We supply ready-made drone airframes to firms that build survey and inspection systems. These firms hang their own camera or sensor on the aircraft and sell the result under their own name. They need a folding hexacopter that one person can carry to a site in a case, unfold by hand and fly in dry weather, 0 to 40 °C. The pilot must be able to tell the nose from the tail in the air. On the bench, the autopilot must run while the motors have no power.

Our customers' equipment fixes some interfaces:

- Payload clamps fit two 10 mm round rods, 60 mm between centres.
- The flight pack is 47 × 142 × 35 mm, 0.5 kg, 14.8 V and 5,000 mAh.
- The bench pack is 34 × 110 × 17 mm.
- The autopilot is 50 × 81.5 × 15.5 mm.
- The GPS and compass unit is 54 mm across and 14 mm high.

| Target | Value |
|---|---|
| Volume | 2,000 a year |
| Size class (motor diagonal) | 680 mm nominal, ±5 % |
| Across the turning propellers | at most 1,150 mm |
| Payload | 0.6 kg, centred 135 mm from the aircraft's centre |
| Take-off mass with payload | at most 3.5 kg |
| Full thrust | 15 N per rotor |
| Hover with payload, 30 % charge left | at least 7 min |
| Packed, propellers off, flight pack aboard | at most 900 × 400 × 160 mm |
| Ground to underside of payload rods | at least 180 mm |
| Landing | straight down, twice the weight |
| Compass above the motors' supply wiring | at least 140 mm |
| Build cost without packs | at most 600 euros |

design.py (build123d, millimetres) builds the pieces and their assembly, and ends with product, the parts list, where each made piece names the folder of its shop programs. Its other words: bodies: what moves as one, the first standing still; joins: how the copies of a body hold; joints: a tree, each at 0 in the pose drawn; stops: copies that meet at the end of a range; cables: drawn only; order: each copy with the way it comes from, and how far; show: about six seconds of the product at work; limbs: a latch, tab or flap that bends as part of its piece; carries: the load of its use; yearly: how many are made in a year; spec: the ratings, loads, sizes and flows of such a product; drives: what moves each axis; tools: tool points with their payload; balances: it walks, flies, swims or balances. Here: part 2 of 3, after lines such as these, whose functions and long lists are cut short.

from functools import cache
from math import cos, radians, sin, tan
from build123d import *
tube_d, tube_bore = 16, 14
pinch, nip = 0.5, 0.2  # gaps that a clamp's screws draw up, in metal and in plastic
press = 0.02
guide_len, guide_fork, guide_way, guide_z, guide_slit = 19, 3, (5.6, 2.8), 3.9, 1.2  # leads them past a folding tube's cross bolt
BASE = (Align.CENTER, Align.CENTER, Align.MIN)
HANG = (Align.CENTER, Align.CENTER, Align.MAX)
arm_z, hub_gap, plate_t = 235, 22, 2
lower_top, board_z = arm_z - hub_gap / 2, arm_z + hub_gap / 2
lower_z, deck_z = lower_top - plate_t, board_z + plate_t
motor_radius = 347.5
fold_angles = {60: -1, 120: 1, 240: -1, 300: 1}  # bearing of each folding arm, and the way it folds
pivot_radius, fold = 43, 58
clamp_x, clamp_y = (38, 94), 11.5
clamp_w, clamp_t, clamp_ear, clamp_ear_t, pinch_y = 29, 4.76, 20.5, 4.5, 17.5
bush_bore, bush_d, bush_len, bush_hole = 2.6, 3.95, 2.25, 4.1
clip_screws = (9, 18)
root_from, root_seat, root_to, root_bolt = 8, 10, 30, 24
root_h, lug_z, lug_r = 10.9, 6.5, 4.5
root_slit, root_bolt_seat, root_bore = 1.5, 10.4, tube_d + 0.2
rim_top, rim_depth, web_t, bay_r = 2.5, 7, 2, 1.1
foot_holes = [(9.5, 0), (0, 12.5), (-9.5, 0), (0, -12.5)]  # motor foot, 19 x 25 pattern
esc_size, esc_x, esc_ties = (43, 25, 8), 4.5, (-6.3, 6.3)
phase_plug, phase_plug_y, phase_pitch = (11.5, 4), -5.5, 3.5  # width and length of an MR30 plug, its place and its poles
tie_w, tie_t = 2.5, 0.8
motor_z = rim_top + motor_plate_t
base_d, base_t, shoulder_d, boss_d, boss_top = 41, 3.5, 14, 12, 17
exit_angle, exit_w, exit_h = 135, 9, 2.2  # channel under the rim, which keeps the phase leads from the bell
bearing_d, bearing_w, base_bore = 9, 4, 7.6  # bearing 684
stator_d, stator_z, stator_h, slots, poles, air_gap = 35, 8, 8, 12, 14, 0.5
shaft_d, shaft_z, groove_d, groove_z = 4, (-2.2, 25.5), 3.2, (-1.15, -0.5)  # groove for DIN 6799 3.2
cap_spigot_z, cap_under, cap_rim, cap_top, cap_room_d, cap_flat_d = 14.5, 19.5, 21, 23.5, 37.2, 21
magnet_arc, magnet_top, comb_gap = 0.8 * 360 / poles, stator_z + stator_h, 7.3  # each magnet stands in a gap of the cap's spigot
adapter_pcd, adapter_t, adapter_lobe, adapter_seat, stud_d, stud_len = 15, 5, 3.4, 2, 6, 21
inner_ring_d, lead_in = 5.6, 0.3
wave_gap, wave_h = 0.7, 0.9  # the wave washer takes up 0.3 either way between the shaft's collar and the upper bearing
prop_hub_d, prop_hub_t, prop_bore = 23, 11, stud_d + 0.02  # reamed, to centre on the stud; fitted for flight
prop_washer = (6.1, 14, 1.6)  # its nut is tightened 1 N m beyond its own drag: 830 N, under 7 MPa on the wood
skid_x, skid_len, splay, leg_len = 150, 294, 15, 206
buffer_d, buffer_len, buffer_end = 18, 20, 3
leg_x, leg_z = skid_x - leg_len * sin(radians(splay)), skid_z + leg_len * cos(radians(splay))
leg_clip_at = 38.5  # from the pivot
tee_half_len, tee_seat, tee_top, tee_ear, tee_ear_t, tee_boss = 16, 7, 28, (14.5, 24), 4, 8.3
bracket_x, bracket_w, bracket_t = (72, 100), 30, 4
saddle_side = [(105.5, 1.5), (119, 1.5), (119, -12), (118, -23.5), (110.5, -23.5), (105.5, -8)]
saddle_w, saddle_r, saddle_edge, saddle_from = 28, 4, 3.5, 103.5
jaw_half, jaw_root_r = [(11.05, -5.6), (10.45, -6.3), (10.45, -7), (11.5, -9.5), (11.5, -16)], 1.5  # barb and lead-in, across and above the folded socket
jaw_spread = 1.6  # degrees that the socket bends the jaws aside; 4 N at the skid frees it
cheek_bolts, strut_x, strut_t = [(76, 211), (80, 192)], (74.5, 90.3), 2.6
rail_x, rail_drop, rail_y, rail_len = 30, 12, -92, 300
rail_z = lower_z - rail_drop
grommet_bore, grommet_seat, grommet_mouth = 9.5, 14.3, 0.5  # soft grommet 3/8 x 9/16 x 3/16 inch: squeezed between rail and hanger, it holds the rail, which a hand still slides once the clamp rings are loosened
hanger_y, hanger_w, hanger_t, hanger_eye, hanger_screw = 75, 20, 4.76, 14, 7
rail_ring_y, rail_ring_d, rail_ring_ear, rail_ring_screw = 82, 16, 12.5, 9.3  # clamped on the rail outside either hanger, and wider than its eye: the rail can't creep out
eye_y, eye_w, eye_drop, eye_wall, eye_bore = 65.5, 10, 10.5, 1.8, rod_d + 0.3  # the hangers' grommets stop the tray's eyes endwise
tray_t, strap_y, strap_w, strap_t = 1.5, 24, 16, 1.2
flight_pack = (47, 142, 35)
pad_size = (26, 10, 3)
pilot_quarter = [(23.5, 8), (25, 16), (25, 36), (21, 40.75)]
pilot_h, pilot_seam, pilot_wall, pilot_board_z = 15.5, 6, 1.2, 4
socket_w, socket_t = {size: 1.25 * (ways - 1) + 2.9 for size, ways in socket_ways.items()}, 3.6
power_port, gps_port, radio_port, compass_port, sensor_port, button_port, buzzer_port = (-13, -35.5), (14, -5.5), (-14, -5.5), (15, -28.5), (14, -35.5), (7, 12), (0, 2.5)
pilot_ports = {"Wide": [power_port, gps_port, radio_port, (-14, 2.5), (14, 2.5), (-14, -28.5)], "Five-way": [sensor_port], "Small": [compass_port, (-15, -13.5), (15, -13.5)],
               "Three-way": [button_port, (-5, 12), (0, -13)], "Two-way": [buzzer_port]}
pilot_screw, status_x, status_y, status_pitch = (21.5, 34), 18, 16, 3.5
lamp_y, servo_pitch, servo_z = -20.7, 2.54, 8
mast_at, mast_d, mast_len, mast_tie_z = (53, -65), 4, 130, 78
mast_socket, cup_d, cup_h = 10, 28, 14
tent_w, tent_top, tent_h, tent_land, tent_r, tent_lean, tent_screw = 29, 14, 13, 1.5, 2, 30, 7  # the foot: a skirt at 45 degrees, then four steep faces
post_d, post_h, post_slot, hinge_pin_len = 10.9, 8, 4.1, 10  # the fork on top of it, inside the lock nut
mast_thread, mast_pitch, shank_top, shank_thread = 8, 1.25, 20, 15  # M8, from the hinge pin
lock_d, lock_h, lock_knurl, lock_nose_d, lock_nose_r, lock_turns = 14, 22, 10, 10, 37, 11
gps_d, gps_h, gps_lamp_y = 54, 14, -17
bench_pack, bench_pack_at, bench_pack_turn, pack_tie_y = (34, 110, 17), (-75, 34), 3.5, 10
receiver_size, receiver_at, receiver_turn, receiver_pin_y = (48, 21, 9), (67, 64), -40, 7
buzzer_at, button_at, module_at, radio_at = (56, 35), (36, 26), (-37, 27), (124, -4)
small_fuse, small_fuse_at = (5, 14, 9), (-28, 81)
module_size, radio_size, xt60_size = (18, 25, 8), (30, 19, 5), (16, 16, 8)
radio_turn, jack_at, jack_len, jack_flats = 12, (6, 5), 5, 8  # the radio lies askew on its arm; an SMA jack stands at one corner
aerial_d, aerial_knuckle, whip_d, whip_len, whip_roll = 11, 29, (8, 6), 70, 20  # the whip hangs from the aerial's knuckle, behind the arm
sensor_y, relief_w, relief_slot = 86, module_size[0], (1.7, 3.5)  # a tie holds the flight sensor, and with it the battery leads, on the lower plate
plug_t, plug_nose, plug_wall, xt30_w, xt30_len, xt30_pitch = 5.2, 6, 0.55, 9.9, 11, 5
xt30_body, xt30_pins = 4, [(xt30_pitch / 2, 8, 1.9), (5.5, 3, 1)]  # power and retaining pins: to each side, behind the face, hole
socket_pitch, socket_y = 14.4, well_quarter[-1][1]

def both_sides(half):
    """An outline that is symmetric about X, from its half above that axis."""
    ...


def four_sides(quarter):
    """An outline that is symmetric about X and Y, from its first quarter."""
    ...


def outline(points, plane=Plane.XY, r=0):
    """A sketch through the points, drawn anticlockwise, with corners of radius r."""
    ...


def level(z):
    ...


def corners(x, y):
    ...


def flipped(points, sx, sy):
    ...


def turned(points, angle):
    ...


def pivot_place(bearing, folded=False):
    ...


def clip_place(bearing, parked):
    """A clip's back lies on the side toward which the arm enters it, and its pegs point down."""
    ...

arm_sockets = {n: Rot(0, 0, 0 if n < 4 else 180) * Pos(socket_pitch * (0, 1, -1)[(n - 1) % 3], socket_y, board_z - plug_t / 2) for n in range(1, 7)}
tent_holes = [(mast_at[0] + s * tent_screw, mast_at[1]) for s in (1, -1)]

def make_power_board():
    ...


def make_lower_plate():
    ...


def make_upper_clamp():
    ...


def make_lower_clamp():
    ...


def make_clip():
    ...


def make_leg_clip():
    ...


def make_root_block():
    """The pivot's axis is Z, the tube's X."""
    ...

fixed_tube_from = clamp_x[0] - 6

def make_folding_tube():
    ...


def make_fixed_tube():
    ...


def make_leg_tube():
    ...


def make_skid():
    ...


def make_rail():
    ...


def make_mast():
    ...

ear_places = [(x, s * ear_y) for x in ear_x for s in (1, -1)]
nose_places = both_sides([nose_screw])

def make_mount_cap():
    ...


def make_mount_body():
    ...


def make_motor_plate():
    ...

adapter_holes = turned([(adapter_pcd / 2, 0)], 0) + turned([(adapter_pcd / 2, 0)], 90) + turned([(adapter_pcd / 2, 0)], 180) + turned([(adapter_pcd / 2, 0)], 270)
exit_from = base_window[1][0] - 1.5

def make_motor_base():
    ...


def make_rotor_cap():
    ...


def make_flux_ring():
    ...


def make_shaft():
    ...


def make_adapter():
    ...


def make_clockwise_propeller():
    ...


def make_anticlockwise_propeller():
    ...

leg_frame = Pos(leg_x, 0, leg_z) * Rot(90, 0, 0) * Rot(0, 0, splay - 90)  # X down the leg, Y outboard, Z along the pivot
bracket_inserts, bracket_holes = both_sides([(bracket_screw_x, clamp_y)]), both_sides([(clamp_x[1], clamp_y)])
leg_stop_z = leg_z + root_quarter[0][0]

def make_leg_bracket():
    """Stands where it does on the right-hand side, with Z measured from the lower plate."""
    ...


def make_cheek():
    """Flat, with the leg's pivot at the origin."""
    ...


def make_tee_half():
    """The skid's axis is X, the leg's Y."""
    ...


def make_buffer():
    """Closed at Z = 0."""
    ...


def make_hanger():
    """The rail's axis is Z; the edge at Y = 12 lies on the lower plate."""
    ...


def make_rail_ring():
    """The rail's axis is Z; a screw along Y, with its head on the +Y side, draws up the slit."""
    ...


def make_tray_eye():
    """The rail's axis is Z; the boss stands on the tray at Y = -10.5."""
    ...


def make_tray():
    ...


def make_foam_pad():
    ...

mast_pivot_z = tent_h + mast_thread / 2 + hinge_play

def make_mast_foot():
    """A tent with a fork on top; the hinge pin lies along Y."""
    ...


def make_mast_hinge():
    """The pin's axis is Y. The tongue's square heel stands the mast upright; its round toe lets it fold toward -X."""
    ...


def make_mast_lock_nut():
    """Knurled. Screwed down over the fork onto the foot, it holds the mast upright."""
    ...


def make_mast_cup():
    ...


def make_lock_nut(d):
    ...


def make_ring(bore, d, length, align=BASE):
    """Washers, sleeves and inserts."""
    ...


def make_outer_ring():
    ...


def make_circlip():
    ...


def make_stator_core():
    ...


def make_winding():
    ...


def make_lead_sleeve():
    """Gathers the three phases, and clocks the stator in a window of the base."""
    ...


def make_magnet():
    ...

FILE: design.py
@cache
def make_block(size, r):
    """A sleeved or cased unit, standing on Z = 0."""
    with BuildPart() as block:
        Box(*size, align=BASE)
        fillet(block.edges(), r)
    return block.part


def plug_key(w, inset=0, plane=Plane.XZ):
    """The section of an XT30 or MR30 plug, keyed by two cut corners, which on an XT30 mark the minus pole."""
    x, z = w / 2 - inset, plug_t / 2 - inset
    return outline(both_sides([(-x, z - 1.3), (1.5 - x, z), (x, z)]), plane)


@cache
def make_controller():
    """Its motor socket opens toward -X."""
    with BuildPart() as controller:
        add(make_block(esc_size, 1.5))
        mouth = Plane((-esc_size[0] / 2, phase_plug_y, esc_size[2] / 2), (0, 1, 0), (1, 0, 0))
        extrude(plug_key(phase_plug[0], plug_wall, mouth), plug_nose + 0.5, dir=(1, 0, 0), mode=Mode.SUBTRACT)
    return controller.part


@cache
def make_phase_plug():
    """Its nose points along X."""
    with BuildPart() as plug:
        extrude(plug_key(phase_plug[0], 0, Plane.YZ), phase_plug[1], dir=(-1, 0, 0))
        extrude(plug_key(phase_plug[0], plug_wall - press, Plane.YZ), plug_nose, dir=(1, 0, 0))
    return plug.part


@cache
def make_arm_socket():
    """XT30PW, female: its nose points along -Y, its pins up."""
    with BuildPart() as socket:
        extrude(plug_key(xt30_w), xt30_body, dir=(0, 1, 0))
        extrude(plug_key(xt30_w, plug_wall - press), plug_nose, dir=(0, -1, 0))
        (x, y, hole), (lug_x, lug_y, lug_hole) = xt30_pins
        with Locations((x, (y + xt30_body) / 2, 0), (-x, (y + xt30_body) / 2, 0)):
            Box(hole, y - xt30_body + hole, hole)
        with Locations((0, lug_y, plug_t / 4)):
            Box(2 * lug_x + lug_hole, 2, plug_t / 2)
        for x, y, hole in xt30_pins:
            with Locations((x, y, 0), (-x, y, 0)):
                Cylinder(hole / 2 - 0.1, plug_t / 2 + plate_t + 0.5, align=BASE)
    return socket.part


@cache
def make_arm_plug():
    """XT30U, male: its shroud opens toward +Y."""
    with BuildPart() as plug:
        extrude(plug_key(xt30_w), xt30_len, dir=(0, -1, 0))
        extrude(plug_key(xt30_w, plug_wall), plug_nose + 0.3, dir=(0, -1, 0), mode=Mode.SUBTRACT)
    return plug.part


@cache
def make_band(loop, width, t, head=None):
    """A tie or strap round the points of loop (Y, Z), with its head or buckle."""
    with BuildPart() as band:
        with BuildSketch(Plane.YZ):
            add(offset(outline(list(loop)), t, mode=Mode.PRIVATE))
            add(outline(list(loop)), mode=Mode.SUBTRACT)
        extrude(amount=width / 2, both=True)
        if head:
            with Locations((0, *head)):
                Box(width + 2, 4, 3.4)
    return band.part


@cache
def make_grommet():
    h, bore = hanger_t / 2, grommet_bore / 2
    flange, barb = [(bore, h + 2), (8, h + 2), (9, h + 1), (9, h)], [(7.7, -h), (7.7, -h - 0.6), (6.6, -h - 2), (bore, -h - 2)]
    with BuildPart() as grommet:
        revolve(outline(flange + both_sides([(grommet_seat / 2, h)]) + barb, Plane.XZ), Axis.Z)
        chamfer(grommet.edges().filter_by(GeomType.CIRCLE).group_by(SortBy.RADIUS)[0], grommet_mouth)
    return grommet.part


servo_x = [servo_pitch * k for k in (-2, -1, 0, 1, 2, 3, 7)]
pilot_end = pilot_quarter[-1][1]


def pilot_shell():
    with BuildPart() as shell:
        extrude(outline(four_sides(pilot_quarter), r=2), pilot_h, dir=(0, 0, 1))
        chamfer(shell.edges().group_by(Axis.Z)[-1], 0.8)
        room = [(x - pilot_wall, y - pilot_wall) for x, y in pilot_quarter]
        extrude(outline(four_sides(room), level(pilot_wall)), pilot_h - 2 * pilot_wall, dir=(0, 0, 1), mode=Mode.SUBTRACT)
        with Locations(*[(x, y, pilot_wall) for x, y in corners(19, 33)]):
            Cylinder(2, pilot_board_z - pilot_wall, align=BASE)
        with Locations((0, pilot_end, servo_z + 1.7)):
            Box(41, 6, 8.2, mode=Mode.SUBTRACT)
        for size, places in pilot_ports.items():
            with Locations(*[(x, y, pilot_h) for x, y in places]):
                Box(socket_w[size] + 0.2, socket_t + 0.2, 4, mode=Mode.SUBTRACT)
        with Locations((0, lamp_y, pilot_h)):
            Cylinder(3.5, 4, mode=Mode.SUBTRACT)
        with BuildSketch(level(pilot_h)):
            with Locations(*[(s * status_x, status_y + k * status_pitch) for s in (1, -1) for k in range(5)]):
                Rectangle(1.6, 1.6)  # windows of the status lamps
            with Locations(*corners(*pilot_screw)):
                Circle(1.6)  # rims of the case screws
                Circle(1.1, mode=Mode.SUBTRACT)
        extrude(amount=-0.5, mode=Mode.SUBTRACT)
    return shell.part


@cache
def make_pilot_half(keep):
    with BuildPart() as half:
        add(pilot_shell())
        split(bisect_by=level(pilot_seam), keep=keep)
    return half.part


pilot_face = pilot_board_z + 1.6


@cache
def make_pilot_board():
    with BuildPart() as board:
        extrude(outline(four_sides([(21.8, 35), (18.5, 39)]), level(pilot_board_z)), 1.6, dir=(0, 0, 1))
        for x, y, w in ((-8, 23, 14), (10, 23, 7), (0, -31, 4), (4, -5, 4)):  # processors and sensors
            with Locations((x, y, pilot_face)):
                Box(w, w, 1.4, align=BASE)
        with Locations((0, pilot_end - 6.5, pilot_face)):
            Box(40.6, 5, 8, align=BASE)  # servo rail
        with Locations(*[(x, pilot_end - 1.5, pilot_face + 4 + k * servo_pitch) for x in servo_x for k in (-1, 0, 1)]):
            Cylinder(0.4, 5, rotation=(90, 0, 0))
    return board.part


@cache
def make_servo_plug():
    with BuildPart() as plug:
        Box(2.5, 14, 7.6)
        with Locations(*[(0, -4, k * servo_pitch) for k in (-1, 0, 1)]):
            Cylinder(0.4 - press, 6, rotation=(90, 0, 0), mode=Mode.SUBTRACT)
    return plug.part


@cache
def make_socket(size):
    with BuildPart() as socket:
        Box(socket_w[size], socket_t, pilot_h - pilot_face, align=BASE)
        with Locations((0, 0, pilot_h - pilot_face)):
            Box(socket_w[size] - 1.2, socket_t - 1.2, 3, align=HANG, mode=Mode.SUBTRACT)
    return socket.part


@cache
def make_signal_plug(size):
    with BuildPart() as plug:
        Box(socket_w[size] - 1.2, socket_t - 1.2 + 2 * press, 4.5, align=BASE)
    return plug.part


@cache
def make_disc(d, h, edge, port=0):
    with BuildPart() as disc:
        Cylinder(d / 2, h, align=BASE)
        fillet(disc.edges().group_by(Axis.Z)[-1], edge)
        if port:
            with Locations((0, 0, h)):
                Cylinder(port / 2, 2, align=HANG, mode=Mode.SUBTRACT)
    return disc.part


@cache
def make_gps_half(keep):
    r, seam = gps_d / 2, 5
    with BuildPart() as half:
        for wall, mode in ((0, Mode.ADD), (1.2, Mode.SUBTRACT)):
            with BuildSketch(Plane.XZ):
                with BuildLine():
                    Polyline((r - wall, seam), (r - 1.5 - wall, 2), (r - 6, wall), (0, wall), (0, gps_h - wall))
                    Spline((0, gps_h - wall), (17, gps_h - 1.3 - wall), (r - wall, seam), tangents=((1, 0), (0.15, -1)))
                make_face()
            revolve(axis=Axis.Z, mode=mode)
        with Locations((0, gps_lamp_y, gps_h)):
            Cylinder(1.2, 3.6, mode=Mode.SUBTRACT)  # window of the lamp
        split(bisect_by=level(seam), keep=keep)
    return half.part


@cache
def make_gps_board():
    with BuildPart() as board:
        with Locations((0, 0, 1.2)):
            Box(16, 12, 2.4, align=BASE)  # receiver's can
        with Locations((0, 0, 3.6)):
            Cylinder(22, 1.2, align=BASE)
        with Locations((0, 0, 4.8)):
            Box(25, 25, 4, align=BASE)  # patch aerial
    return board.part


@cache
def make_receiver():
    """Its pins stand in a bay at the -X end."""
    with BuildPart() as receiver:
        add(make_block(receiver_size, 1))
        with Locations((-receiver_size[0] / 2, 0, receiver_size[2] / 2)):
            Box(6, receiver_size[1] - 3, receiver_size[2] - 1.2, mode=Mode.SUBTRACT)
        with Locations(*[(1.5 - receiver_size[0] / 2, receiver_pin_y, receiver_size[2] / 2 + k * servo_pitch) for k in (-1, 0, 1)]):
            Cylinder(0.4, 5, rotation=(0, 90, 0))
    return receiver.part


@cache
def make_aerial_jack():
    with BuildPart() as jack:
        Cylinder(3.2, jack_len, align=BASE, rotation=(0, 90, 0))
        with BuildSketch(Plane.YZ.offset(1.5)):
            RegularPolygon(jack_flats / 2, 6, major_radius=False)
        extrude(amount=2)
    return jack.part


@cache
def make_aerial():
    """Along X from its jack: the coupling, the barrel and the knuckle, from which the whip hangs."""
    r, (root, tip) = aerial_d / 2, (d / 2 for d in whip_d)
    with BuildPart() as aerial:
        revolve(outline([(0, 0), (0, r - 1), (0.5, r - 0.5), (7, r - 0.5), (7, r - 1), (8, r - 1), (9, r), (aerial_knuckle + r, r), (aerial_knuckle + r, 0)]), Axis.X)
        fillet(aerial.edges().sort_by(Axis.X)[-1], r - 1)
        with Locations((aerial_knuckle - 0.5, 0, 0)):
            Box(2 * root + 1, root, aerial_d + 1, mode=Mode.SUBTRACT)
        with Locations((aerial_knuckle, 0, 0)):
            Cylinder(root + 0.8, root + 1, rotation=(90, 0, 0))
            Cylinder(1.5, aerial_d + 0.4, rotation=(90, 0, 0))
        with Locations((aerial_knuckle, 0, -2)):
            Cone(tip, root, whip_len, align=HANG)
        fillet(aerial.edges().sort_by(Axis.Z)[0], tip - 0.5)
    return aerial.part


@cache
def make_xt60(male):
    """Mates at Y = 0; its leads leave toward +Y."""
    w, length, h = xt60_size
    key = [(-w / 2, -h / 2), (w / 2 - 2.5, -h / 2), (w / 2, -1.5), (w / 2, 1.5), (w / 2 - 2.5, h / 2), (-w / 2, h / 2)]
    nose = [(x * 0.85, z * (0.75 if male else 0.755)) for x, z in key]
    key, nose = (key, nose) if male else (flipped(key, -1, 1), flipped(nose, -1, 1))
    with BuildPart() as plug:
        extrude(outline(key, Plane.XZ), length if male else length / 2, dir=(0, 1, 0))
        extrude(outline(nose, Plane.XZ), 7, dir=(0, 1 if male else -1, 0), mode=Mode.SUBTRACT if male else Mode.ADD)
    return plug.part


# ---- Where each copy stands, what it moves with, how it is joined and when it goes in
places, bodies, joins, joints, stops, drives, cables, order = {}, {"hub": []}, [], [], [], [], [], []
WORLD, OVER = Location(), Rot(180, 0, 0)
UP, DOWN = (0, 0, 1), (0, 0, -1)


def put(name, place, body="hub"):
    places.setdefault(name, []).append(place)
    copy = f"{name}-{len(places[name])}"
    bodies.setdefault(body, []).append(copy)
    return copy


def spot(frame, point=(0, 0, 0)):
    return [round(v, 2) for v in (frame * Pos(*point)).position]


def heading(frame, way):
    return [round(v, 4) for v in (frame * Pos(*way)).position - frame.position]


def step(copies, way=None, travel=20, frame=WORLD):
    entry = {"put": [copies] if isinstance(copies, str) else list(copies)}
    return {**entry, "from": heading(frame, way), "travel": travel} if way else entry


def moved(copies, frame, *path):
    """A step of several straight moves, from the place outward."""
    return {**step(copies), "path": [heading(frame, move) for move in path]}


def tied(copies):
    return {**step(copies), "in_place": "tied"}


def group(name, steps):
    order.append({"group": name, "steps": steps})
    return "@" + name


def inserts(host, length, seats, body="hub"):
    copies = [put(f"Insert {length}", seat, body) for seat in seats]
    joins.extend([copy, host, "press"] for copy in copies)  # knurled and melted in
    return copies


def lead(d, finish, *bends_at):
    """A cable through the corners (body, point), each rounded to a little over three diameters."""
    points, through = [Vector(p) for _, p in bends_at], []
    ways = [(b - a).normalized() for a, b in zip(points, points[1:])]
    for k, (body, _) in enumerate(bends_at):
        before, after = ways[max(k - 1, 0)], ways[min(k, len(ways) - 1)]
        back = 3.2 * d * tan(radians(before.get_angle(after)) / 2)
        for p, way in [(points[k] - before * back, before), (points[k] + after * back, after)][:2 if back > 0.2 else 1]:
            if not through or (p - Vector(through[-1][1])).length > 0.5:
                through.append([body, [round(v, 2) for v in p], [round(v, 3) for v in way]])
    cables.append({"d": d, "finish": finish, "through": through})


def on(body, frame, *points):
    return [(body, spot(frame, p)) for p in points]


def build_motor(n, mount, arm):
    """Motor n on its plate; mount is the frame of its motor mount."""
    rotor, foot = f"rotor {n}", mount * Pos(0, 0, motor_z)
    base = put("Motor base", foot, arm)
    stator = [put(name, foot * Pos(0, 0, stator_z), arm) for name in ("Stator core", "Stator winding")] + [put("Lead sleeve", foot * Rot(0, 0, exit_angle), arm)]
    bearings = [[put("Bearing outer ring", foot * Pos(0, 0, z), arm), put("Bearing inner ring", foot * Pos(0, 0, z), rotor)] for z in (0, boss_top - bearing_w)]
    ring, cap, shaft = (put(name, foot, rotor) for name in ("Flux ring", "Rotor cap", "Shaft"))
    magnets = [put("Magnet", foot * Rot(0, 0, 360 * k / poles - magnet_arc / 2) * Pos(0, 0, stator_z), rotor) for k in range(poles)]
    wave = put("Wave washer", foot * Pos(0, 0, boss_top), rotor)
    washer = put("Shaft washer", foot * Pos(0, 0, groove_z[1]), rotor)
    circlip = put("Circlip", foot * Pos(0, 0, groove_z[1] - 0.6), rotor)
    adapter = put("Propeller adapter", foot * Pos(0, 0, cap_top), rotor)
    cap_screws = [put("Adapter screw", foot * Pos(x, y, cap_top + adapter_seat), rotor) for x, y in adapter_holes]
    plate = put("Motor plate", mount * Pos(0, 0, rim_top), arm)
    foot_screws = [put("Motor screw", mount * Pos(x, y, rim_top) * OVER, arm) for x, y in foot_holes]
    joins.extend([[stator[0], base, "glue"], [ring, cap, "glue"], [shaft, cap, "press"], [circlip, shaft, "snap"], *([m, ring, "glue"] for m in magnets)])
    joins.extend([outer, base, "press"] for outer, _ in bearings)
    joints.append({"name": rotor, "type": "hinge", "on": arm, "moves": rotor, "at": spot(foot), "axis": [0, 0, -1 if n % 2 else 1]})
    drives.append({"joint": rotor, "by": [stator[1], magnets[0]], "rated": 0.2, "peak": 0.3, "speed": 45000, "brake": False})
    bell = group(f"bell {n}", [step(cap), step(shaft, DOWN, 10), step(ring, DOWN, 6), step(magnets, DOWN, 14)])
    # Both bearings are pressed in on their outer rings; the bell's shaft slides through them, and is held down on the wave washer while the circlip goes on
    return group(f"motor {n}", [step(base), step(stator, UP, 15), step(bearings[0], DOWN, 8), step(bearings[1], UP, 8), step(wave, UP, 8), step(bell, UP, 25),
                                step(washer, DOWN, 5), step(circlip, (-1, 0, 0), 28, foot), step(adapter, UP, 6), step(cap_screws, UP, 30), step(plate, DOWN, 6), step(foot_screws, DOWN, 10)])


def build_root(name, colour, frame, body):
    """A root block with its inserts, cross bolt and nut: the copy, and the steps that put it on its tube."""
    block = put(f"{colour} root block", frame, body)
    ends = [inserts(block, 4, [frame * turn * Pos(0, 0, root_h)], body) for turn in (WORLD, OVER)]
    bolt = put("Bolt 25", frame * Pos(root_bolt, root_bolt_seat, 0) * Rot(-90, 0, 0), body)
    nut = put("Lock nut", frame * Pos(root_bolt, -root_bolt_seat, 0) * Rot(90, 0, 0), body)
    ready = group(f"{name} root", [step(block), step(ends[0], UP, 8, frame), step(ends[1], DOWN, 8, frame)])
    return block, [step(ready, (-1, 0, 0), 25, frame), step(nut, (0, -1, 0), 8, frame), step(bolt, (0, 1, 0), 30, frame)]


def build_clip(kind, frame):
    """A clip with its inserts: the copy, the group, and the screws on its +Z and -Z side."""
    clip = put(f"{kind} clip", frame)
    sides = [[frame * Pos(0, y, 0) * turn for y in clip_screws] for turn in (WORLD, OVER)]
    sets = [inserts(clip, 3, [f * Pos(0, 0, hub_gap / 2) for f in side]) for side in sides]
    screws = [[put("Hub screw", f * Pos(0, 0, hub_gap / 2 + plate_t)) for f in side] for side in sides]
    return clip, group(clip.lower(), [step(clip), step(sets[0], UP, 8, frame), step(sets[1], DOWN, 8, frame)]), screws


def build_pivot(name, frame, body):
    """The screws on the +Z and on the -Z side of a root block, each with its bush slipped on."""
    ready = []
    for k, turn in enumerate((WORLD, OVER), 1):
        head = frame * turn * Pos(0, 0, root_h + bush_len)
        ready.append(group(f"{name} pivot {k}", [step(put("Hub screw", head, body)), step(put("Pivot bush", head * OVER, body), DOWN, 8, head)]))
    return ready


board, lower = put("Power board", Pos(0, 0, board_z)), put("Lower plate", Pos(0, 0, lower_z))
pilot = Pos(0, 0, deck_z + pad_size[2])
arm_steps, fixed_arms, hub_clips, top_pivots, top_screws, arm_plugs, props, prop_washers, prop_nuts, fixed_tubes = ([] for _ in range(10))
battery_pads = [(-8, 47), (8, 47)]  # plus and minus pad under the power board
board_sockets = [put("Arm socket", place) for place in arm_sockets.values()]
joins += [[socket, board, "solder"] for socket in board_sockets]
esc_loop = tuple(corners(esc_size[1] / 2, (esc_size[2] + web_t) / 2))
esc_end = esc_x - esc_size[0] / 2

for n, bearing in enumerate(range(0, 360, 60), 1):
    folds, colour = bearing in fold_angles, "Red" if bearing > 180 else "Black"
    arm = f"arm {n}" if folds else "hub"
    ray = Rot(0, 0, bearing) * Pos(0, 0, arm_z)
    mount = ray * Pos(motor_radius, 0, 0)
    motor = build_motor(n, mount, arm)
    body, cap = put(f"{colour} mount body", mount, arm), put(f"{colour} mount cap", mount, arm)
    inner_end = ray * Pos(pivot_radius + root_seat if folds else fixed_tube_from, 0, 0)
    arm_tube = put("Folding tube" if folds else "Fixed tube", inner_end, arm)
    sleeve = put("Lead guide", inner_end, arm) if folds else put("Cable sleeve", inner_end * Rot(0, 90, 0), arm)
    seats = inserts(body, 4, [mount * Pos(x, y, 0) for x, y in ear_places] + [mount * Pos(x, y, rim_top) for x, y in nose_places], arm)
    esc = put("Speed controller" if n % 2 else "Reversed controller", mount * Pos(esc_x, 0, -web_t - esc_size[2]), arm)
    socket_z = -web_t - esc_size[2] / 2
    motor_plug = put("Motor plug", mount * Pos(esc_end, phase_plug_y, socket_z), arm)
    arm_plugs.append(put("Arm plug", arm_sockets[n]))
    ties = [put("Controller tie", mount * Pos(x, 0, -(esc_size[2] + web_t) / 2), arm) for x in esc_ties]
    rear = [put("Screw 6", mount * Pos(x, y, rim_top), arm) for x, y in ear_places[:2]]
    front = [put("Screw 8", mount * Pos(x, y, motor_z), arm) for x, y in ear_places[2:]] + [put("Screw 6", mount * Pos(x, y, motor_z), arm) for x, y in nose_places]
    joins += [[tie, host, "tie"] for tie in ties for host in (esc, body)] + [[sleeve, arm_tube, "press"], [motor_plug, esc, "press"], [arm_plugs[-1], board_sockets[n - 1], "press"]]
    steps = [step(body), step(seats, UP, 12), step(esc, DOWN, 12), tied(ties), step(arm_tube, UP, 20), step(sleeve, (-1, 0, 0), 24, ray),
             step(cap, UP, 15), step(rear, UP, 18), step(motor, UP, 20), step(front, UP, 36), moved(motor_plug, ray, (-plug_nose - 0.5, 0, 0), (0, 0, -15))]
    prop = mount * Pos(0, 0, motor_z + cap_top + adapter_t) * Rot(0, 0, 90)
    props.append(put("Clockwise propeller" if n % 2 else "Anticlockwise propeller", prop, f"rotor {n}"))
    prop_washers.append(put("Propeller washer", prop * Pos(0, 0, prop_hub_t), f"rotor {n}"))
    prop_nuts.append(put("Propeller nut", prop * Pos(0, 0, prop_hub_t + prop_washer[2]), f"rotor {n}"))

    if folds:
        pivot, way = pivot_place(bearing), fold_angles[bearing]
        block, root_steps = build_root(arm, colour, pivot * Rot(90 - 90 * way, 0, 0) * OVER, arm)
        held = []
        for parked in (False, True):
            clip, ready, (above, below) = build_clip(colour, clip_place(bearing, parked))
            top_screws += above
            held.append(clip)
            hub_clips += [step(ready, UP, 10), step(below, DOWN, 8)]
        top_pivot, low_pivot = build_pivot(arm, pivot, arm)
        top_pivots.append(top_pivot)
        # Each arm is lowered between its two clips, snapped into the open one and pinned from below before the next comes
        arm_steps += [moved(group(f"arm {n} complete", steps + root_steps), ray, (0, 18 * way, 0), (0, 0, 60)), step(low_pivot, DOWN, 8)]
        neighbour = 1 if bearing in (60, 300) else 4
        joints.append({"name": f"fold {n}", "type": "hinge", "on": "hub", "moves": arm, "at": spot(pivot), "axis": [0, 0, way], "range": [0, fold],
                       "holds_by": [held[0], arm_tube], "after": {f"rotor {n}": 90, f"rotor {neighbour}": 90}})
        stops += [{"joint": f"fold {n}", "at": at, "between": [arm_tube, clip]} for at, clip in zip((0, fold), held)]
    else:
        fixed_tubes.append(arm_tube)
        fixed_arms.append(group(f"arm {n} complete", steps))

    # Three phases from their sleeve under the base's rim, round and down through the plate to their plug
    low, high = motor_z + exit_h / 2, motor_z + 3
    for finish, k in (("blue rubber", -1), ("red rubber", 0), ("black rubber", 1)):
        start, corner = turned([(exit_from, 2 * k), (22 - 2 * k, 2 * k)], exit_angle)
        x, y = -25.5 + 1.9 * k, phase_plug_y + phase_pitch * k
        lead(1.8, finish, *on(arm, mount, (*start, low), (*corner, low), (x, corner[1], high), (x, y, high), (esc_end - 3, y, socket_z + 1.5)))
    # Supply and signal from the controller through the tube to the hub; each lead has 60 to spare, which lies waved in the tube
    socket, under = arm_sockets[n], -2 * 3.2 * 2.2 - 0.1
    for finish, pole in (("black rubber", -1), ("red rubber", 1)):
        x, y = pole * xt30_pitch / 2, -1.3 * pole
        if folds:
            rise = 2.4 - socket_y
            inner = on(arm, ray, (pivot_radius + root_seat, y, -guide_z)) + on("hub", ray, (pivot_radius - 6, y, -guide_z)) + on("hub", socket, (x, -3, under))
        else:
            rise = 2.3 + 1.1 * pole - socket_y
            y = -y
            inner = on("hub", ray, (fixed_tube_from, y, 0.4 - guide_z)) + on("hub", socket, (20, rise, under))
        lead(2.2, finish, *on(arm, mount, (esc_end + 1, 6 + y, -4.5), (-20.5, 6 + y, -4.5), (-29, y, -guide_z)), *inner, *on("hub", socket, (x, rise, under), (x, rise, 0), (x, 1 - xt30_len, 0)))
    x, side = servo_x[(4, 5, 0, 1, 2, 3)[n - 1]], 1 if cos(radians(bearing)) > 0 else -1
    round_the_well = {1: [(24.5, 0), (24.5, 16), (x / 2, 26)], 2: [(16, 27.7), (x / 2, 32)], 6: [(16, -27.7), (22.5, -16), (22.5, 14), (x / 2, 23)]}[{3: 2, 4: 1, 5: 6}.get(n, n)]
    for finish, drop in (("orange rubber", 0), ("brown rubber", 1.2)):
        z, pin_z = guide_z + 0.6 - drop, spot(pilot)[2] + servo_z + 1 + drop
        inner = on(arm, ray, (pivot_radius + root_seat, 0, z)) if folds else []
        lanes = [(side * u, v) for u, v in round_the_well[:-1]] + [round_the_well[-1], (x / 2, 48), (x, 69 + drop)]
        lead(1.1, finish, *on(arm, mount, (esc_end + 1, 10.3, -4 - drop), (-21.5, 10.3, -4 - drop), (-28.5, 3.6, -0.6 - drop), (-36, 2.5, -0.3 - drop), (-46, 0, z)), *inner,
             *on("hub", WORLD, *((*p, arm_z + z) for p in lanes), (x, 69 + drop, pin_z), (x, pilot_end + 9, pin_z)))

leg_steps, clamp_steps, brackets, bracket_screws, limbs = ([] for _ in range(5))
for name, side, fixed_tube, fixed_arm in zip(("right leg", "left leg"), (WORLD, Rot(0, 0, 180)), fixed_tubes, fixed_arms):
    frame = side * leg_frame
    tee = frame * Pos(leg_len, 0, 0) * Location(Plane((0, 0, 0), (0, 0, 1), (0, -1, 0)))
    tees = [tee, tee * Rot(0, 180, 0)]
    halves = [put("Tee half", f, name) for f in tees]
    seats = [inserts(half, 4, [f * Pos(-tee_ear[0], tee_ear[1], nip / 2) * OVER], name) for half, f in zip(halves, tees)]
    ear_screws = [put("Screw 8", f * Pos(*tee_ear, tee_ear_t + nip / 2), name) for f in tees]
    bolt, nut = put("Bolt 20", tee * Pos(0, 0, tee_boss), name), put("Lock nut", tees[1] * Pos(0, 0, tee_boss), name)
    skid, leg_tube = put("Skid", tee * Pos(-skid_len / 2, 0, 0) * Rot(90, 0, 0), name), put("Leg tube", frame * Pos(root_seat, 0, 0), name)
    buffers = [put("Buffer", f * Pos(skid_len / 2 + buffer_end, 0, 0) * Rot(0, -90, 0), name) for f in tees]
    block, root_steps = build_root(name, "Black", frame, name)
    clip, clip_ready, clip_sides = build_clip("Leg", frame * Pos(leg_clip_at, 0, 0) * OVER)
    bracket = put("Leg bracket", side * Pos(0, 0, lower_z))
    bracket_seats = inserts(bracket, 4, [side * Pos(x, y, lower_z) for x, y in bracket_inserts])
    cheeks = [put("Cheek", side * Pos(leg_x, y, leg_z) * Rot(90, 0, 0)) for y in (-hub_gap / 2, hub_gap / 2 + plate_t)]
    reach = hub_gap / 2 + plate_t
    through = [put("Bolt 30", side * Pos(x, -reach, z) * Rot(90, 0, 0)) for x, z in cheek_bolts]
    through_nuts = [put("Lock nut", side * Pos(x, reach, z) * Rot(-90, 0, 0)) for x, z in cheek_bolts]
    pivots = build_pivot(name, frame, name)
    joins += [[b, skid, "press"] for b in buffers]
    joints.append({"name": name, "type": "hinge", "on": "hub", "moves": name, "at": spot(frame), "axis": heading(frame, UP), "range": [0, 90 - splay], "holds_by": [clip, leg_tube], "lifted": True, "after": {}})
    stops += [{"joint": name, "at": 0, "between": [leg_tube, clip]}, {"joint": name, "at": 90 - splay, "between": [block, bracket]}]
    for s, end in ((1, "rear"), (-1, "front")):
        root, root_z, (inner, _), (outer, _) = (jaw_half[0][0] + saddle_w / 2) / 2, leg_stop_z - jaw_root_r, *saddle_side[:2]
        limbs.append({"name": f"{name} {end} jaw", "of": bracket, "box": [[inner - 1, s * root - 3, -30], [outer + 1, s * root + 3, root_z - lower_z]],
                      "at": spot(side, ((inner + outer) / 2, s * root, root_z)), "axis": heading(side, (s, 0, 0)), "range": [0, jaw_spread]})
        joints[-1]["after"][limbs[-1]["name"]] = jaw_spread  # the socket itself spreads the jaws as it snaps in and out
    ready = [group(f"{name} tee {k + 1}", [step(halves[k]), step(seats[k], DOWN, 8, tees[k])]) for k in (0, 1)]
    brackets.append(group(f"{name} bracket", [step(bracket), step(bracket_seats, UP, 8)]))
    leg = group(f"{name} complete", [
        step(ready[1]), step([skid, leg_tube], UP, 20, tee), step(ready[0], UP, 15, tee), step([ear_screws[0], bolt], UP, 25, tee), step([ear_screws[1], nut], DOWN, 20, tee),
        *(step(b, (1, 0, 0), 22, f) for b, f in zip(buffers, tees)), *root_steps])
    fork = group(f"{name} fork", [
        step(cheeks[0]), step(clip_ready, DOWN, 10, frame), step(clip_sides[1], UP, 12, frame), step(cheeks[1], DOWN, 12, frame), step(clip_sides[0], DOWN, 12, frame),
        step(leg, (0, 1, 0), 30, frame), step(pivots[0], UP, 12, frame), step(pivots[1], DOWN, 12, frame)])
    leg_steps += [step(fork, DOWN, 30), step(through, UP, 35, frame), step(through_nuts, DOWN, 10, frame)]
    bracket_screws += [put("Hub screw", side * Pos(x, y, lower_top)) for x, y in bracket_inserts]
    top_clamps, low_clamps = ([put(f"{kind} clamp", side * Pos(x, 0, arm_z) * Rot(turn, 90, 0)) for x in clamp_x] for kind, turn in (("Upper", 90), ("Lower", -90)))
    clamp_bolts = [put("Screw 10", side * Pos(x, y, arm_z + pinch / 2 + clamp_ear_t)) for x in clamp_x for y in (pinch_y, -pinch_y)]
    top_screws += [put("Hub screw", side * Pos(x, y, deck_z)) for x in clamp_x for y in (clamp_y, -clamp_y)]
    dowel = put("Dowel", side * Pos(clamp_x[0], 0, lower_top))
    joins += [*([half, fixed_tube, "clamp"] for half in top_clamps + low_clamps), [dowel, low_clamps[0], "press"]]
    clamp_screws = [put("Hub screw", side * Pos(clamp_x[0], y, lower_z) * OVER) for y in (clamp_y, -clamp_y)]
    clamp_screws += [put("Screw 10", side * Pos(x, y, lower_z - bracket_t) * OVER) for x, y in bracket_holes]
    clamp_steps += [step(low_clamps, UP, 10), step(clamp_screws, DOWN, 12), step(dowel, UP, 15), step(fixed_arm, UP, 60), step(top_clamps, UP, 15), step(clamp_bolts, UP, 20)]

# Rails, tray and flight pack
tray_top = rail_z - eye_drop
pack_top = tray_top - tray_t - pad_size[2]
rails = [put("Rail", Pos(x, rail_y, rail_z) * Rot(0, 0, 90)) for x in (rail_x, -rail_x)]
hangers, hanger_screws, tray_eyes, eye_screws = [], [], [], []
rail_rings, ring_screws = {1: [], -1: []}, []
for sx, sy in corners(1, 1):
    eye, rail = Pos(sx * rail_x, sy * hanger_y, rail_z) * Rot(90, 0, 0), rails[sx < 0]
    hanger, grommet = put("Hanger", eye), put("Grommet", eye)
    hangers.append(group(hanger.lower(), [step(hanger), step(grommet, UP, 12, eye)]))
    hanger_screws += [put("Hub screw", Pos(sx * rail_x + x, sy * hanger_y, lower_top)) for x in (hanger_screw, -hanger_screw)]
    tray_eye = put("Tray eye", Pos(sx * rail_x, sy * eye_y, rail_z) * Rot(90, 0, 0))
    tray_eyes.append(group(tray_eye.lower(), [step(tray_eye), step(inserts(tray_eye, 3, [Pos(sx * rail_x, sy * eye_y, tray_top) * OVER]), DOWN, 8)]))
    eye_screws.append(put("Screw 5", Pos(sx * rail_x, sy * eye_y, tray_top - tray_t) * OVER))
    joins += [[grommet, hanger, "snap"], [grommet, rail, "press"]]
    ring_place = Pos(sx * rail_x, sy * rail_ring_y, rail_z) * Rot(0, 0, 90 - 90 * sx) * Rot(-90, 0, 0)  # ear outward, screw head down
    rail_rings[sy].append(put("Rail ring", ring_place))
    ring_screws.append(put("Screw 10", ring_place * Pos(rail_ring_screw, pinch / 2 + clamp_ear_t, 0) * Rot(-90, 0, 0)))
    joins.append([rail_rings[sy][-1], rail, "clamp"])
tray = put("Tray", Pos(0, 0, tray_top - tray_t))
tray_pads = [put("Foam pad", Pos(0, y, pack_top)) for y in (strap_y, -strap_y)]
pack = put("Flight pack", Pos(0, 0, pack_top - flight_pack[2]))
strap_h = tray_top - pack_top + flight_pack[2]
strap_loop = tuple(corners(flight_pack[0] / 2, strap_h / 2))
straps = [put("Strap", Pos(0, y, tray_top - strap_h / 2) * Rot(0, 0, 90)) for y in (strap_y, -strap_y)]
joins += [*([pad, tray, "glue"] for pad in tray_pads), *([strap, pack, "tie"] for strap in straps)]  # the straps also run round the tray
tray_ready = group("tray", [step(tray), step(tray_eyes, UP, 10), step(eye_screws, DOWN, 10), step(tray_pads, DOWN, 8)])

# Autopilot
pilot_pads = [put("Foam pad", Pos(0, y, deck_z)) for y in (36, -36)]
pilot_parts = [put(f"Autopilot {name}", pilot) for name in ("base", "board", "lid")] + [put("Autopilot lamp", pilot * Pos(0, lamp_y, pilot_face))]
sockets = {p: (size, put(f"{size} socket", pilot * Pos(*p, pilot_face))) for size, points in pilot_ports.items() for p in points}
signal_plugs = []
for port in (power_port, sensor_port, gps_port, radio_port, button_port, buzzer_port, compass_port):
    size, socket = sockets[port]
    signal_plugs.append(put(f"{size} plug", pilot * Pos(*port, pilot_h - 3)))
    joins.append([signal_plugs[-1], socket, "press"])
servo_plugs = [put("Servo plug", pilot * Pos(x, pilot_end + 3, pilot_face + 4)) for x in servo_x]

joins += [*([pad, host, "glue"] for pad in pilot_pads for host in (board, pilot_parts[0])), *([plug, pilot_parts[1], "press"] for plug in servo_plugs)]

# GPS mast: with its lock nut run up, it lies down across the front of the board
foot = Pos(*mast_at, deck_z)
mast_pivot = foot * Pos(0, 0, mast_pivot_z)
mast_z = mast_pivot_z + shank_top - mast_socket
gps_z = mast_z + mast_len - mast_socket + cup_h
mast_foot, hinge_pin = put("Mast foot", foot), put("Hinge pin", mast_pivot * Pos(0, hinge_pin_len / 2, 0) * Rot(90, 0, 0))
tent_screws = [put("Hub screw", Pos(x, y, board_z) * OVER) for x, y in tent_holes]
mast_hinge, mast_lock = put("Mast hinge", mast_pivot, "mast"), put("Mast lock nut", foot * Pos(0, 0, tent_h), "mast lock")
mast, cup = put("Mast", foot * Pos(0, 0, mast_z) * Rot(0, -90, 0), "mast"), put("Mast cup", foot * Pos(0, 0, gps_z - cup_h), "mast")
gps = [put(f"GPS {name}", foot * Pos(0, 0, gps_z), "mast") for name in ("base", "board", "dome")]
joins += [[hinge_pin, mast_foot, "press"], [mast, mast_hinge, "glue"], [mast, cup, "glue"], [gps[0], cup, "glue"]]  # epoxy; the housing sticks on double-sided tape
mast_loop = tuple(turned([(2.2, 0)], a)[0] for a in (-90, -45, 0, 45, 90)) + ((-5.3, 1.7), (-5.3, -1.7))
mast_tie = put("Mast tie", foot * Pos(0, 0, mast_tie_z) * Rot(0, 0, -135) * Rot(0, 90, 0), "mast")
joins.append([mast_tie, mast, "tie"])
joints += [{"name": "mast", "type": "hinge", "on": "hub", "moves": "mast", "at": spot(mast_pivot), "axis": [0, -1, 0], "range": [0, 90],
            "holds_by": [mast_lock, mast_foot], "after": {"mast lock": 360 * lock_turns}},
           {"name": "mast lock", "type": "screw", "on": "mast", "moves": "mast lock", "at": spot(mast_pivot), "axis": [0, 0, 1], "pitch": mast_pitch,
            "range": [0, 360 * lock_turns], "comes_out": True}]
stops += [{"joint": "mast", "at": at, "between": [mast_hinge, mast_foot]} for at in (0, 90)] + [{"joint": "mast lock", "at": 0, "between": [mast_lock, mast_foot]}]
foot_ready = group("mast foot", [step(mast_foot), step(mast_hinge, UP, 12), step(hinge_pin, (0, 1, 0), 15), step(mast_lock, UP, 28)])
mast_ready = group("mast", [step(mast), step(cup, UP, 15), step(gps, UP, 8)])
# The battery leads are soldered on with the sockets, with the board face down on the bench
board_ready = group("board", [step(board), step(board_sockets, DOWN, 6), step(foot_ready, UP, 10), step(tent_screws, DOWN, 10)])

# Avionics pack, power module, radios, buzzer and safety button
bench = Pos(*bench_pack_at, deck_z) * Rot(0, 0, bench_pack_turn)
rx = Pos(*receiver_at, deck_z) * Rot(0, 0, receiver_turn)
deck_pads = [put("Foam pad", bench * Pos(*p, 0) * Rot(0, 0, turn)) for p, turn in (((12, 32), 90), ((4, -40.5), 0))] + [put("Foam pad", rx * Pos(-7, -4, 0))]
small_pack, receiver = put("Avionics pack", bench * Pos(0, 0, pad_size[2])), put("Receiver", rx * Pos(0, 0, pad_size[2]))
receiver_plug = put("Servo plug", rx * Pos(-receiver_size[0] / 2 - 4, receiver_pin_y, pad_size[2] + receiver_size[2] / 2) * Rot(0, 0, 90))
half_w, top = bench_pack[0] / 2, pad_size[2] + bench_pack[2]
pack_loop = ((-half_w, -plate_t), (11, -plate_t), (half_w, pad_size[2]), (half_w, top), (-half_w, top))
pack_tie = put("Pack tie", bench * Pos(0, pack_tie_y, 0) * Rot(0, 0, 90))
on_deck = [put(name, Pos(*at, deck_z)) for name, at in (("Power module", module_at), ("Buzzer", buzzer_at), ("Safety button", button_at))]
radio_place = Pos(*radio_at, arm_z + tube_d / 2) * Rot(0, 0, radio_turn)
jack = radio_place * Pos(radio_size[0] / 2, *jack_at)
radio = [put("Telemetry radio", radio_place), put("Aerial jack", jack), put("Telemetry aerial", jack * Pos(jack_len, 0, 0) * Rot(whip_roll, 0, 0))]
radio_half = (radio_size[1] + tie_w * sin(radians(radio_turn))) / cos(radians(radio_turn)) / 2
near, far, radio_top = radio_at[1] - radio_half, radio_at[1] + radio_half, tube_d / 2 + radio_size[2]
radio_loop = ((near, tube_d / 2), (-8.05, -3.3), (-3.3, -8.05), (3.3, -8.05), (8.05, -3.3), (8.05, 3.3), (far, radio_top), (near, radio_top))
radio_tie = put("Radio tie", Pos(radio_at[0], 0, arm_z))
# These stick on double-sided tape, the pack on hook-and-loop tape, and its tie also runs round the board's rim
joins += [*([part, board, "glue"] for part in deck_pads + on_deck), [deck_pads[2], receiver, "glue"], *([pad, small_pack, "glue"] for pad in deck_pads[:2]),
          [receiver_plug, receiver, "press"], [pack_tie, small_pack, "tie"], [radio_tie, radio[0], "tie"], [radio_tie, fixed_tubes[0], "tie"]]
main_plug, bench_plug, spare_plug = Pos(0, 112, 204.5), Pos(-31, 112, deck_z + 6) * Rot(0, 0, 180), Pos(-57, -41, deck_z + 6) * Rot(0, 0, -22)
plugs = [[put("XT60 plug", f), put("XT60 socket", f * Rot(0, 0, 180))] for f in (main_plug, bench_plug)]
capped = put("Capped plug", spare_plug * Pos(0, 7, -4))
sensor, fuse = put("Flight sensor", Pos(0, sensor_y, lower_top)), put("Avionics fuse", Pos(*small_fuse_at, deck_z))
relief_loop = tuple((s * relief_w / 2, z) for s, z in ((-1, -plate_t), (1, -plate_t), (1, module_size[2]), (-1, module_size[2])))
relief_tie = put("Lead tie", Pos(0, sensor_y, lower_top) * Rot(0, 0, -90))
joins += [*([a, b, "press"] for a, b in plugs), [relief_tie, sensor, "tie"], [fuse, board, "glue"]]  # the tie also runs round the lower plate's rim; the fuse sticks on tape

# Supply rails
#   14.8 V, 18 A in hover, 25 A with the payload, 120 A for seconds: flight pack > XT60 (the hard disconnection) > flight sensor > 12 AWG pair > planes of the power board
#     > an XT30 and a 16 AWG pair through each tube > 30 A speed controller > three phases on an MR30 > motor, 20 A peak, sensorless, no brake
#     It has no fuse, which would stop all six motors at once: each controller limits its own current, and the autopilot holds the lasting sum to the XT60's 60 A.
#   7.4 V, 1 A: avionics pack > XT60 > 5 A fuse > power module; its through lead is capped
#   5.3 V, 2 A: power module > six-way lead > autopilot > GPS and compass, receiver, telemetry radio, buzzer, safety button
# The packs have no electronics of their own, and are charged off the aircraft through their balance leads. The autopilot watches both:
#   flight pack: volts and amperes from the flight sensor > five-way lead > ADC socket. At 14.4 V or 1500 mAh left it sounds the buzzer, reports by radio and returns;
#     at 14 V or 750 mAh it lands. The controllers' own low-voltage cut-out is switched off.
#   avionics pack: through the power module; it returns at 7.2 V.
# Signals: autopilot outputs 1 to 6 > a signal and a ground core through each tube > speed controller.
#   All motors are wired alike; the controllers of rotors 2, 4 and 6 are set to reverse.
#   The safety button blocks all six outputs, and the controllers then cut their motors.
hub = lambda *points: on("hub", WORLD, *points)
plug_top, high = spot(pilot)[2] + pilot_h + 1.5, deck_z + 6
sensor_z, sensor_half, (_, main_y, main_z) = lower_top + module_size[2] / 2, module_size[1] / 2 - 1, spot(main_plug)
lead(3.6, "red rubber", *hub((small_fuse_at[0], 97, high), (small_fuse_at[0], small_fuse_at[1] + 6, high)))
for finish, s, pad in zip(("red rubber", "black rubber"), (-1, 1), battery_pads):
    x = -31 - 3 * s
    lead(3.6, finish, *hub((*pad, board_z), (*pad, sensor_z), (3.6 * s, sensor_y - 20, sensor_z), (3.6 * s, sensor_y - sensor_half, sensor_z)))
    lead(3.6, finish, *hub((3.6 * s, sensor_y + sensor_half, sensor_z), (3.6 * s, main_y + 28, sensor_z), (3.6 * s, main_y + 28, main_z), (3.6 * s, main_y + 15, main_z)))
    lead(3.6, finish, *hub((3.6 * s, main_y - 7, main_z), (3.6 * s, main_y - 15, main_z), (6 * s, 80, 186), (6 * s, flight_pack[1] / 2 - 1, 186)))
    lead(3.2, finish, *on("hub", bench, (10 + 2 * s, 54, 12 - 2 * s)), *hub((-63 + 2 * s, 150 - 2 * s, high + 4 - 2 * s), (x, 150 - 2 * s, high), (x, 119, high)))
    lead(3.6, finish, *hub((x, 97 if s > 0 else small_fuse_at[1] - 6, high), (x, 70, high), (-37 - 2.2 * s, 51, high - 1), (-37 - 2.2 * s, 38, high - 1)))
    lead(3.6, finish, *hub((-37 - 2.2 * s, 16, high - 1), (-37 - 2.2 * s, 3, high - 1)), *on("hub", spare_plug, (-2.2 * s, 24, 0), (-2.2 * s, 13, 0)))
lead(2, "red rubber", *on("hub", bench, (-11, 54, 11)), *hub((-85, 102, high + 4), (-95, 113, high + 4), (-106, 115.3, high + 4)))
lead(3, "white rubber", *hub((-16, flight_pack[1] / 2 - 1, 186), (-16, 89, 186)))
balance_plugs = [put("Balance plug", Pos(-107, 115.5, high + 2) * Rot(0, 0, -12)), put("Wide balance plug", Pos(-16, 92, 184))]
lead(1.4, "black rubber", *hub((7.2, sensor_y - sensor_half, sensor_z), (13, 62, lower_top + 1), (13, 24, lower_top + 1), (27, -6, lower_top + 1), (27, -6, high), (27, sensor_port[1], high),
                               (27, sensor_port[1], plug_top + 4), (*sensor_port, plug_top + 4), (*sensor_port, plug_top - 1)))
lead(2, "red rubber", *hub((-30, 16, high), (-30, 6, high), (-29, 4, plug_top + 8), (power_port[0] - 4, -12, plug_top + 8), (*power_port, plug_top + 8), (*power_port, plug_top - 1)))
for port, finish, end in ((button_port, "red rubber", [(36, 8, plug_top + 6), (36, 14, deck_z + 3), (36, 23, deck_z + 3)]),
                          (buzzer_port, "orange rubber", [(14, 6.5, plug_top + 6), (30, 3, plug_top + 6), (52, 8, deck_z + 3), (54, 22, deck_z + 3)]),
                          (radio_port, "red rubber", [(2, 30, plug_top + 6), (22, 51, plug_top + 4), (38, 60, deck_z + 14), (60, 50, deck_z + 14), (78, 28, deck_z + 4), (90, -10, deck_z + 4), spot(radio_place, (-12, 0, 4))])):
    lead(1.4, finish, *hub((*port, plug_top - 1), (*port, plug_top + 6), *end))
gps_tail = (33, -24, plug_top + 6)
lead(3, "black rubber", *on("mast", foot, (0, gps_d / 2 - 2, gps_z + 3.5), (0, 50, gps_z + 3.5), (-8, 44, gps_z - 45), (-2.6, 2.6, gps_z - 75), (-2.6, 2.6, 68), (-6, 9, 48)),
     *on("hub", foot, (-9, 10, 26), (-22, 19, 22)), *hub(gps_tail))
for port in (gps_port, compass_port):
    lead(1.4, "white rubber", *hub(gps_tail, (30, -19 if port == gps_port else -20, plug_top + 6), (*port, plug_top + 6), (*port, plug_top - 1)))
for finish, k in (("white rubber", -1), ("red rubber", 0), ("black rubber", 1)):
    z = spot(pilot)[2] + pilot_face + 4 + 1.3 * k
    lead(1.2, finish, *hub((servo_x[-1], pilot_end + 9, z), (servo_x[-1], 72, z)), *on("hub", rx, *((x, receiver_pin_y, 7.5 + 1.3 * k) for x in (-42, -34))))
lead(1.4, "black rubber", *on("hub", rx, (4, receiver_size[1] / 2 - 1, 8), (4, 50, 10)))

order += [
    step(lower), step(hangers, DOWN, 10), step(hanger_screws, UP, 10), step(brackets, DOWN, 10), step(bracket_screws, UP, 10), *hub_clips, *clamp_steps, *arm_steps,
    step([board_ready, sensor, plugs[0][0]], UP, 60), step(top_pivots, UP, 8), step(top_screws, UP, 10), tied([relief_tie]),
    *(moved(plug, arm_sockets[n], (0, -plug_nose - 0.5, 0), (0, 0, 20)) for n, plug in enumerate(arm_plugs, 1)), *leg_steps, step(tray_ready, DOWN, 20), step(rails, (0, 1, 0), 200),
    step(rail_rings[1], (0, 1, 0), 130), step(rail_rings[-1], (0, -1, 0), 15), step(ring_screws, DOWN, 15),
    step([*pilot_pads, *deck_pads, *on_deck, fuse], UP, 15), step(pilot_parts + [s for _, s in sockets.values()], UP, 15), step(signal_plugs, UP, 8), *(step(plug, (0, 1, 0), 8) for plug in servo_plugs),
    step(mast_ready, UP, 15), step([small_pack, receiver], UP, 15), step(receiver_plug, (-1, 0, 0), 8, rx), moved(radio, WORLD, (0, 4, 0), (0, 0, 90)), tied([pack_tie, radio_tie, mast_tie]), step(pack, DOWN, 20), tied(straps),
    step([plugs[1][0], capped, balance_plugs[0]], UP, 60), step(balance_plugs[1], DOWN, 10), step(plugs[0][1], (0, -1, 0), 10), step(plugs[1][1], (0, 1, 0), 10),
    step(props, UP, 25), step(prop_washers, UP, 15), step(prop_nuts, UP, 15),
]


def copies(name, piece):
    return [place * piece for place in places[name]]


if __name__ == "__main__":
    assembly = Compound(children=[
        *copies("Power board", make_power_board()),  # Power board
        *copies("Lower plate", make_lower_plate()),  # Lower plate
        *copies("Upper clamp", make_upper_clamp()),  # Upper clamp
        *copies("Lower clamp", make_lower_clamp()),  # Lower clamp
        *copies("Red clip", make_clip()),  # Red clip
        *copies("Black clip", make_clip()),  # Black clip
        *copies("Red root block", make_root_block()),  # Red root block
        *copies("Black root block", make_root_block()),  # Black root block
        *copies("Folding tube", make_folding_tube()),  # Folding tube
        *copies("Fixed tube", make_fixed_tube()),  # Fixed tube
        *copies("Red mount body", make_mount_body()),  # Red mount body
        *copies("Black mount body", make_mount_body()),  # Black mount body
        *copies("Red mount cap", make_mount_cap()),  # Red mount cap
        *copies("Black mount cap", make_mount_cap()),  # Black mount cap
        *copies("Motor plate", make_motor_plate()),  # Motor plate
        *copies("Motor base", make_motor_base()),  # Motor base
        *copies("Stator core", make_stator_core()),  # Stator core
        *copies("Stator winding", make_winding()),  # Stator winding
        *copies("Lead sleeve", make_lead_sleeve()),  # Lead sleeve
        *copies("Bearing outer ring", make_outer_ring()),  # Bearing outer ring
        *copies("Bearing inner ring", make_ring(shaft_d, inner_ring_d, bearing_w)),  # Bearing inner ring
        *copies("Flux ring", make_flux_ring()),  # Flux ring
        *copies("Magnet", make_magnet()),  # Magnet
        *copies("Rotor cap", make_rotor_cap()),  # Rotor cap
        *copies("Shaft", make_shaft()),  # Shaft
        *copies("Wave washer", make_ring(shaft_d + 0.1, inner_ring_d, wave_h)),  # Wave washer
        *copies("Shaft washer", make_ring(4.05, 6, -groove_z[1])),  # Shaft washer
        *copies("Circlip", make_circlip()),  # Circlip
        *copies("Propeller adapter", make_adapter()),  # Propeller adapter
        *copies("Clockwise propeller", make_clockwise_propeller()),  # Clockwise propeller
        *copies("Anticlockwise propeller", make_anticlockwise_propeller()),  # Anticlockwise propeller
        *copies("Propeller washer", make_ring(*prop_washer)),  # Propeller washer
        *copies("Propeller nut", make_lock_nut(6)),  # Propeller nut
        *copies("Speed controller", make_controller()),  # Speed controller
        *copies("Reversed controller", make_controller()),  # Reversed controller
        *copies("Motor plug", make_phase_plug()),  # Motor plug
        *copies("Arm socket", make_arm_socket()),  # Arm socket
        *copies("Arm plug", make_arm_plug()),  # Arm plug
        *copies("Controller tie", make_band(esc_loop, tie_w, tie_t, (8, -6.9))),  # Controller tie
        *copies("Leg bracket", make_leg_bracket()),  # Leg bracket
        *copies("Leg clip", make_leg_clip()),  # Leg clip
        *copies("Cheek", make_cheek()),  # Cheek
        *copies("Leg tube", make_leg_tube()),  # Leg tube
        *copies("Tee half", make_tee_half()),  # Tee half
        *copies("Skid", make_skid()),  # Skid
        *copies("Buffer", make_buffer()),  # Buffer
        *copies("Rail", make_rail()),  # Rail
        *copies("Hanger", make_hanger()),  # Hanger
        *copies("Rail ring", make_rail_ring()),  # Rail ring
        *copies("Grommet", make_grommet()),  # Grommet
        *copies("Tray eye", make_tray_eye()),  # Tray eye
        *copies("Tray", make_tray()),  # Tray
        *copies("Foam pad", make_foam_pad()),  # Foam pad
        *copies("Flight pack", make_block(flight_pack, 3)),  # Flight pack
        *copies("Strap", make_band(strap_loop, strap_w, strap_t)),  # Strap
        *copies("Autopilot base", make_pilot_half(Keep.BOTTOM)),  # Autopilot base
        *copies("Autopilot lid", make_pilot_half(Keep.TOP)),  # Autopilot lid
        *copies("Autopilot board", make_pilot_board()),  # Autopilot board
        *copies("Autopilot lamp", make_disc(7, pilot_h - pilot_face + 0.3, 0.5)),  # Autopilot lamp
        *copies("Wide socket", make_socket("Wide")),  # Wide socket
        *copies("Five-way socket", make_socket("Five-way")),  # Five-way socket
        *copies("Small socket", make_socket("Small")),  # Small socket
        *copies("Three-way socket", make_socket("Three-way")),  # Three-way socket
        *copies("Two-way socket", make_socket("Two-way")),  # Two-way socket
        *copies("Wide plug", make_signal_plug("Wide")),  # Wide plug
        *copies("Five-way plug", make_signal_plug("Five-way")),  # Five-way plug
        *copies("Small plug", make_signal_plug("Small")),  # Small plug
        *copies("Three-way plug", make_signal_plug("Three-way")),  # Three-way plug
        *copies("Two-way plug", make_signal_plug("Two-way")),  # Two-way plug
        *copies("Servo plug", make_servo_plug()),  # Servo plug
        *copies("Mast foot", make_mast_foot()),  # Mast foot
        *copies("Mast hinge", make_mast_hinge()),  # Mast hinge
        *copies("Mast lock nut", make_mast_lock_nut()),  # Mast lock nut
        *copies("Mast", make_mast()),  # Mast
        *copies("Mast cup", make_mast_cup()),  # Mast cup
        *copies("Mast tie", make_band(mast_loop, tie_w, tie_t, (4.3, 0))),  # Mast tie
        *copies("GPS base", make_gps_half(Keep.BOTTOM)),  # GPS base
        *copies("GPS dome", make_gps_half(Keep.TOP)),  # GPS dome
        *copies("GPS board", make_gps_board()),  # GPS board
        *copies("Avionics pack", make_block(bench_pack, 2.5)),  # Avionics pack
        *copies("Pack tie", make_band(pack_loop, 3.6, tie_t, (-half_w - 2.2, top - 3))),  # Pack tie
        *copies("Power module", make_block(module_size, 2)),  # Power module
        *copies("Receiver", make_receiver()),  # Receiver
        *copies("Buzzer", make_disc(30, 5, 1, 4)),  # Buzzer
        *copies("Safety button", make_disc(8, 7, 1.5)),  # Safety button
        *copies("Telemetry radio", make_block(radio_size, 0.8)),  # Telemetry radio
        *copies("Aerial jack", make_aerial_jack()),  # Aerial jack
        *copies("Telemetry aerial", make_aerial()),  # Telemetry aerial
        *copies("Radio tie", make_band(radio_loop, tie_w, tie_t, (0, -10))),  # Radio tie
        *copies("XT60 plug", make_xt60(True)),  # XT60 plug
        *copies("XT60 socket", make_xt60(False)),  # XT60 socket
        *copies("Capped plug", make_block((15, 16, 8), 1.5)),  # Capped plug
        *copies("Balance plug", make_block((8, 9, 4), 0.4)),  # Balance plug
        *copies("Wide balance plug", make_block((13, 8, 4), 0.4)),  # Wide balance plug
        *copies("Flight sensor", make_block(module_size, 2)),  # Flight sensor
        *copies("Avionics fuse", make_block(small_fuse, 1)),  # Avionics fuse
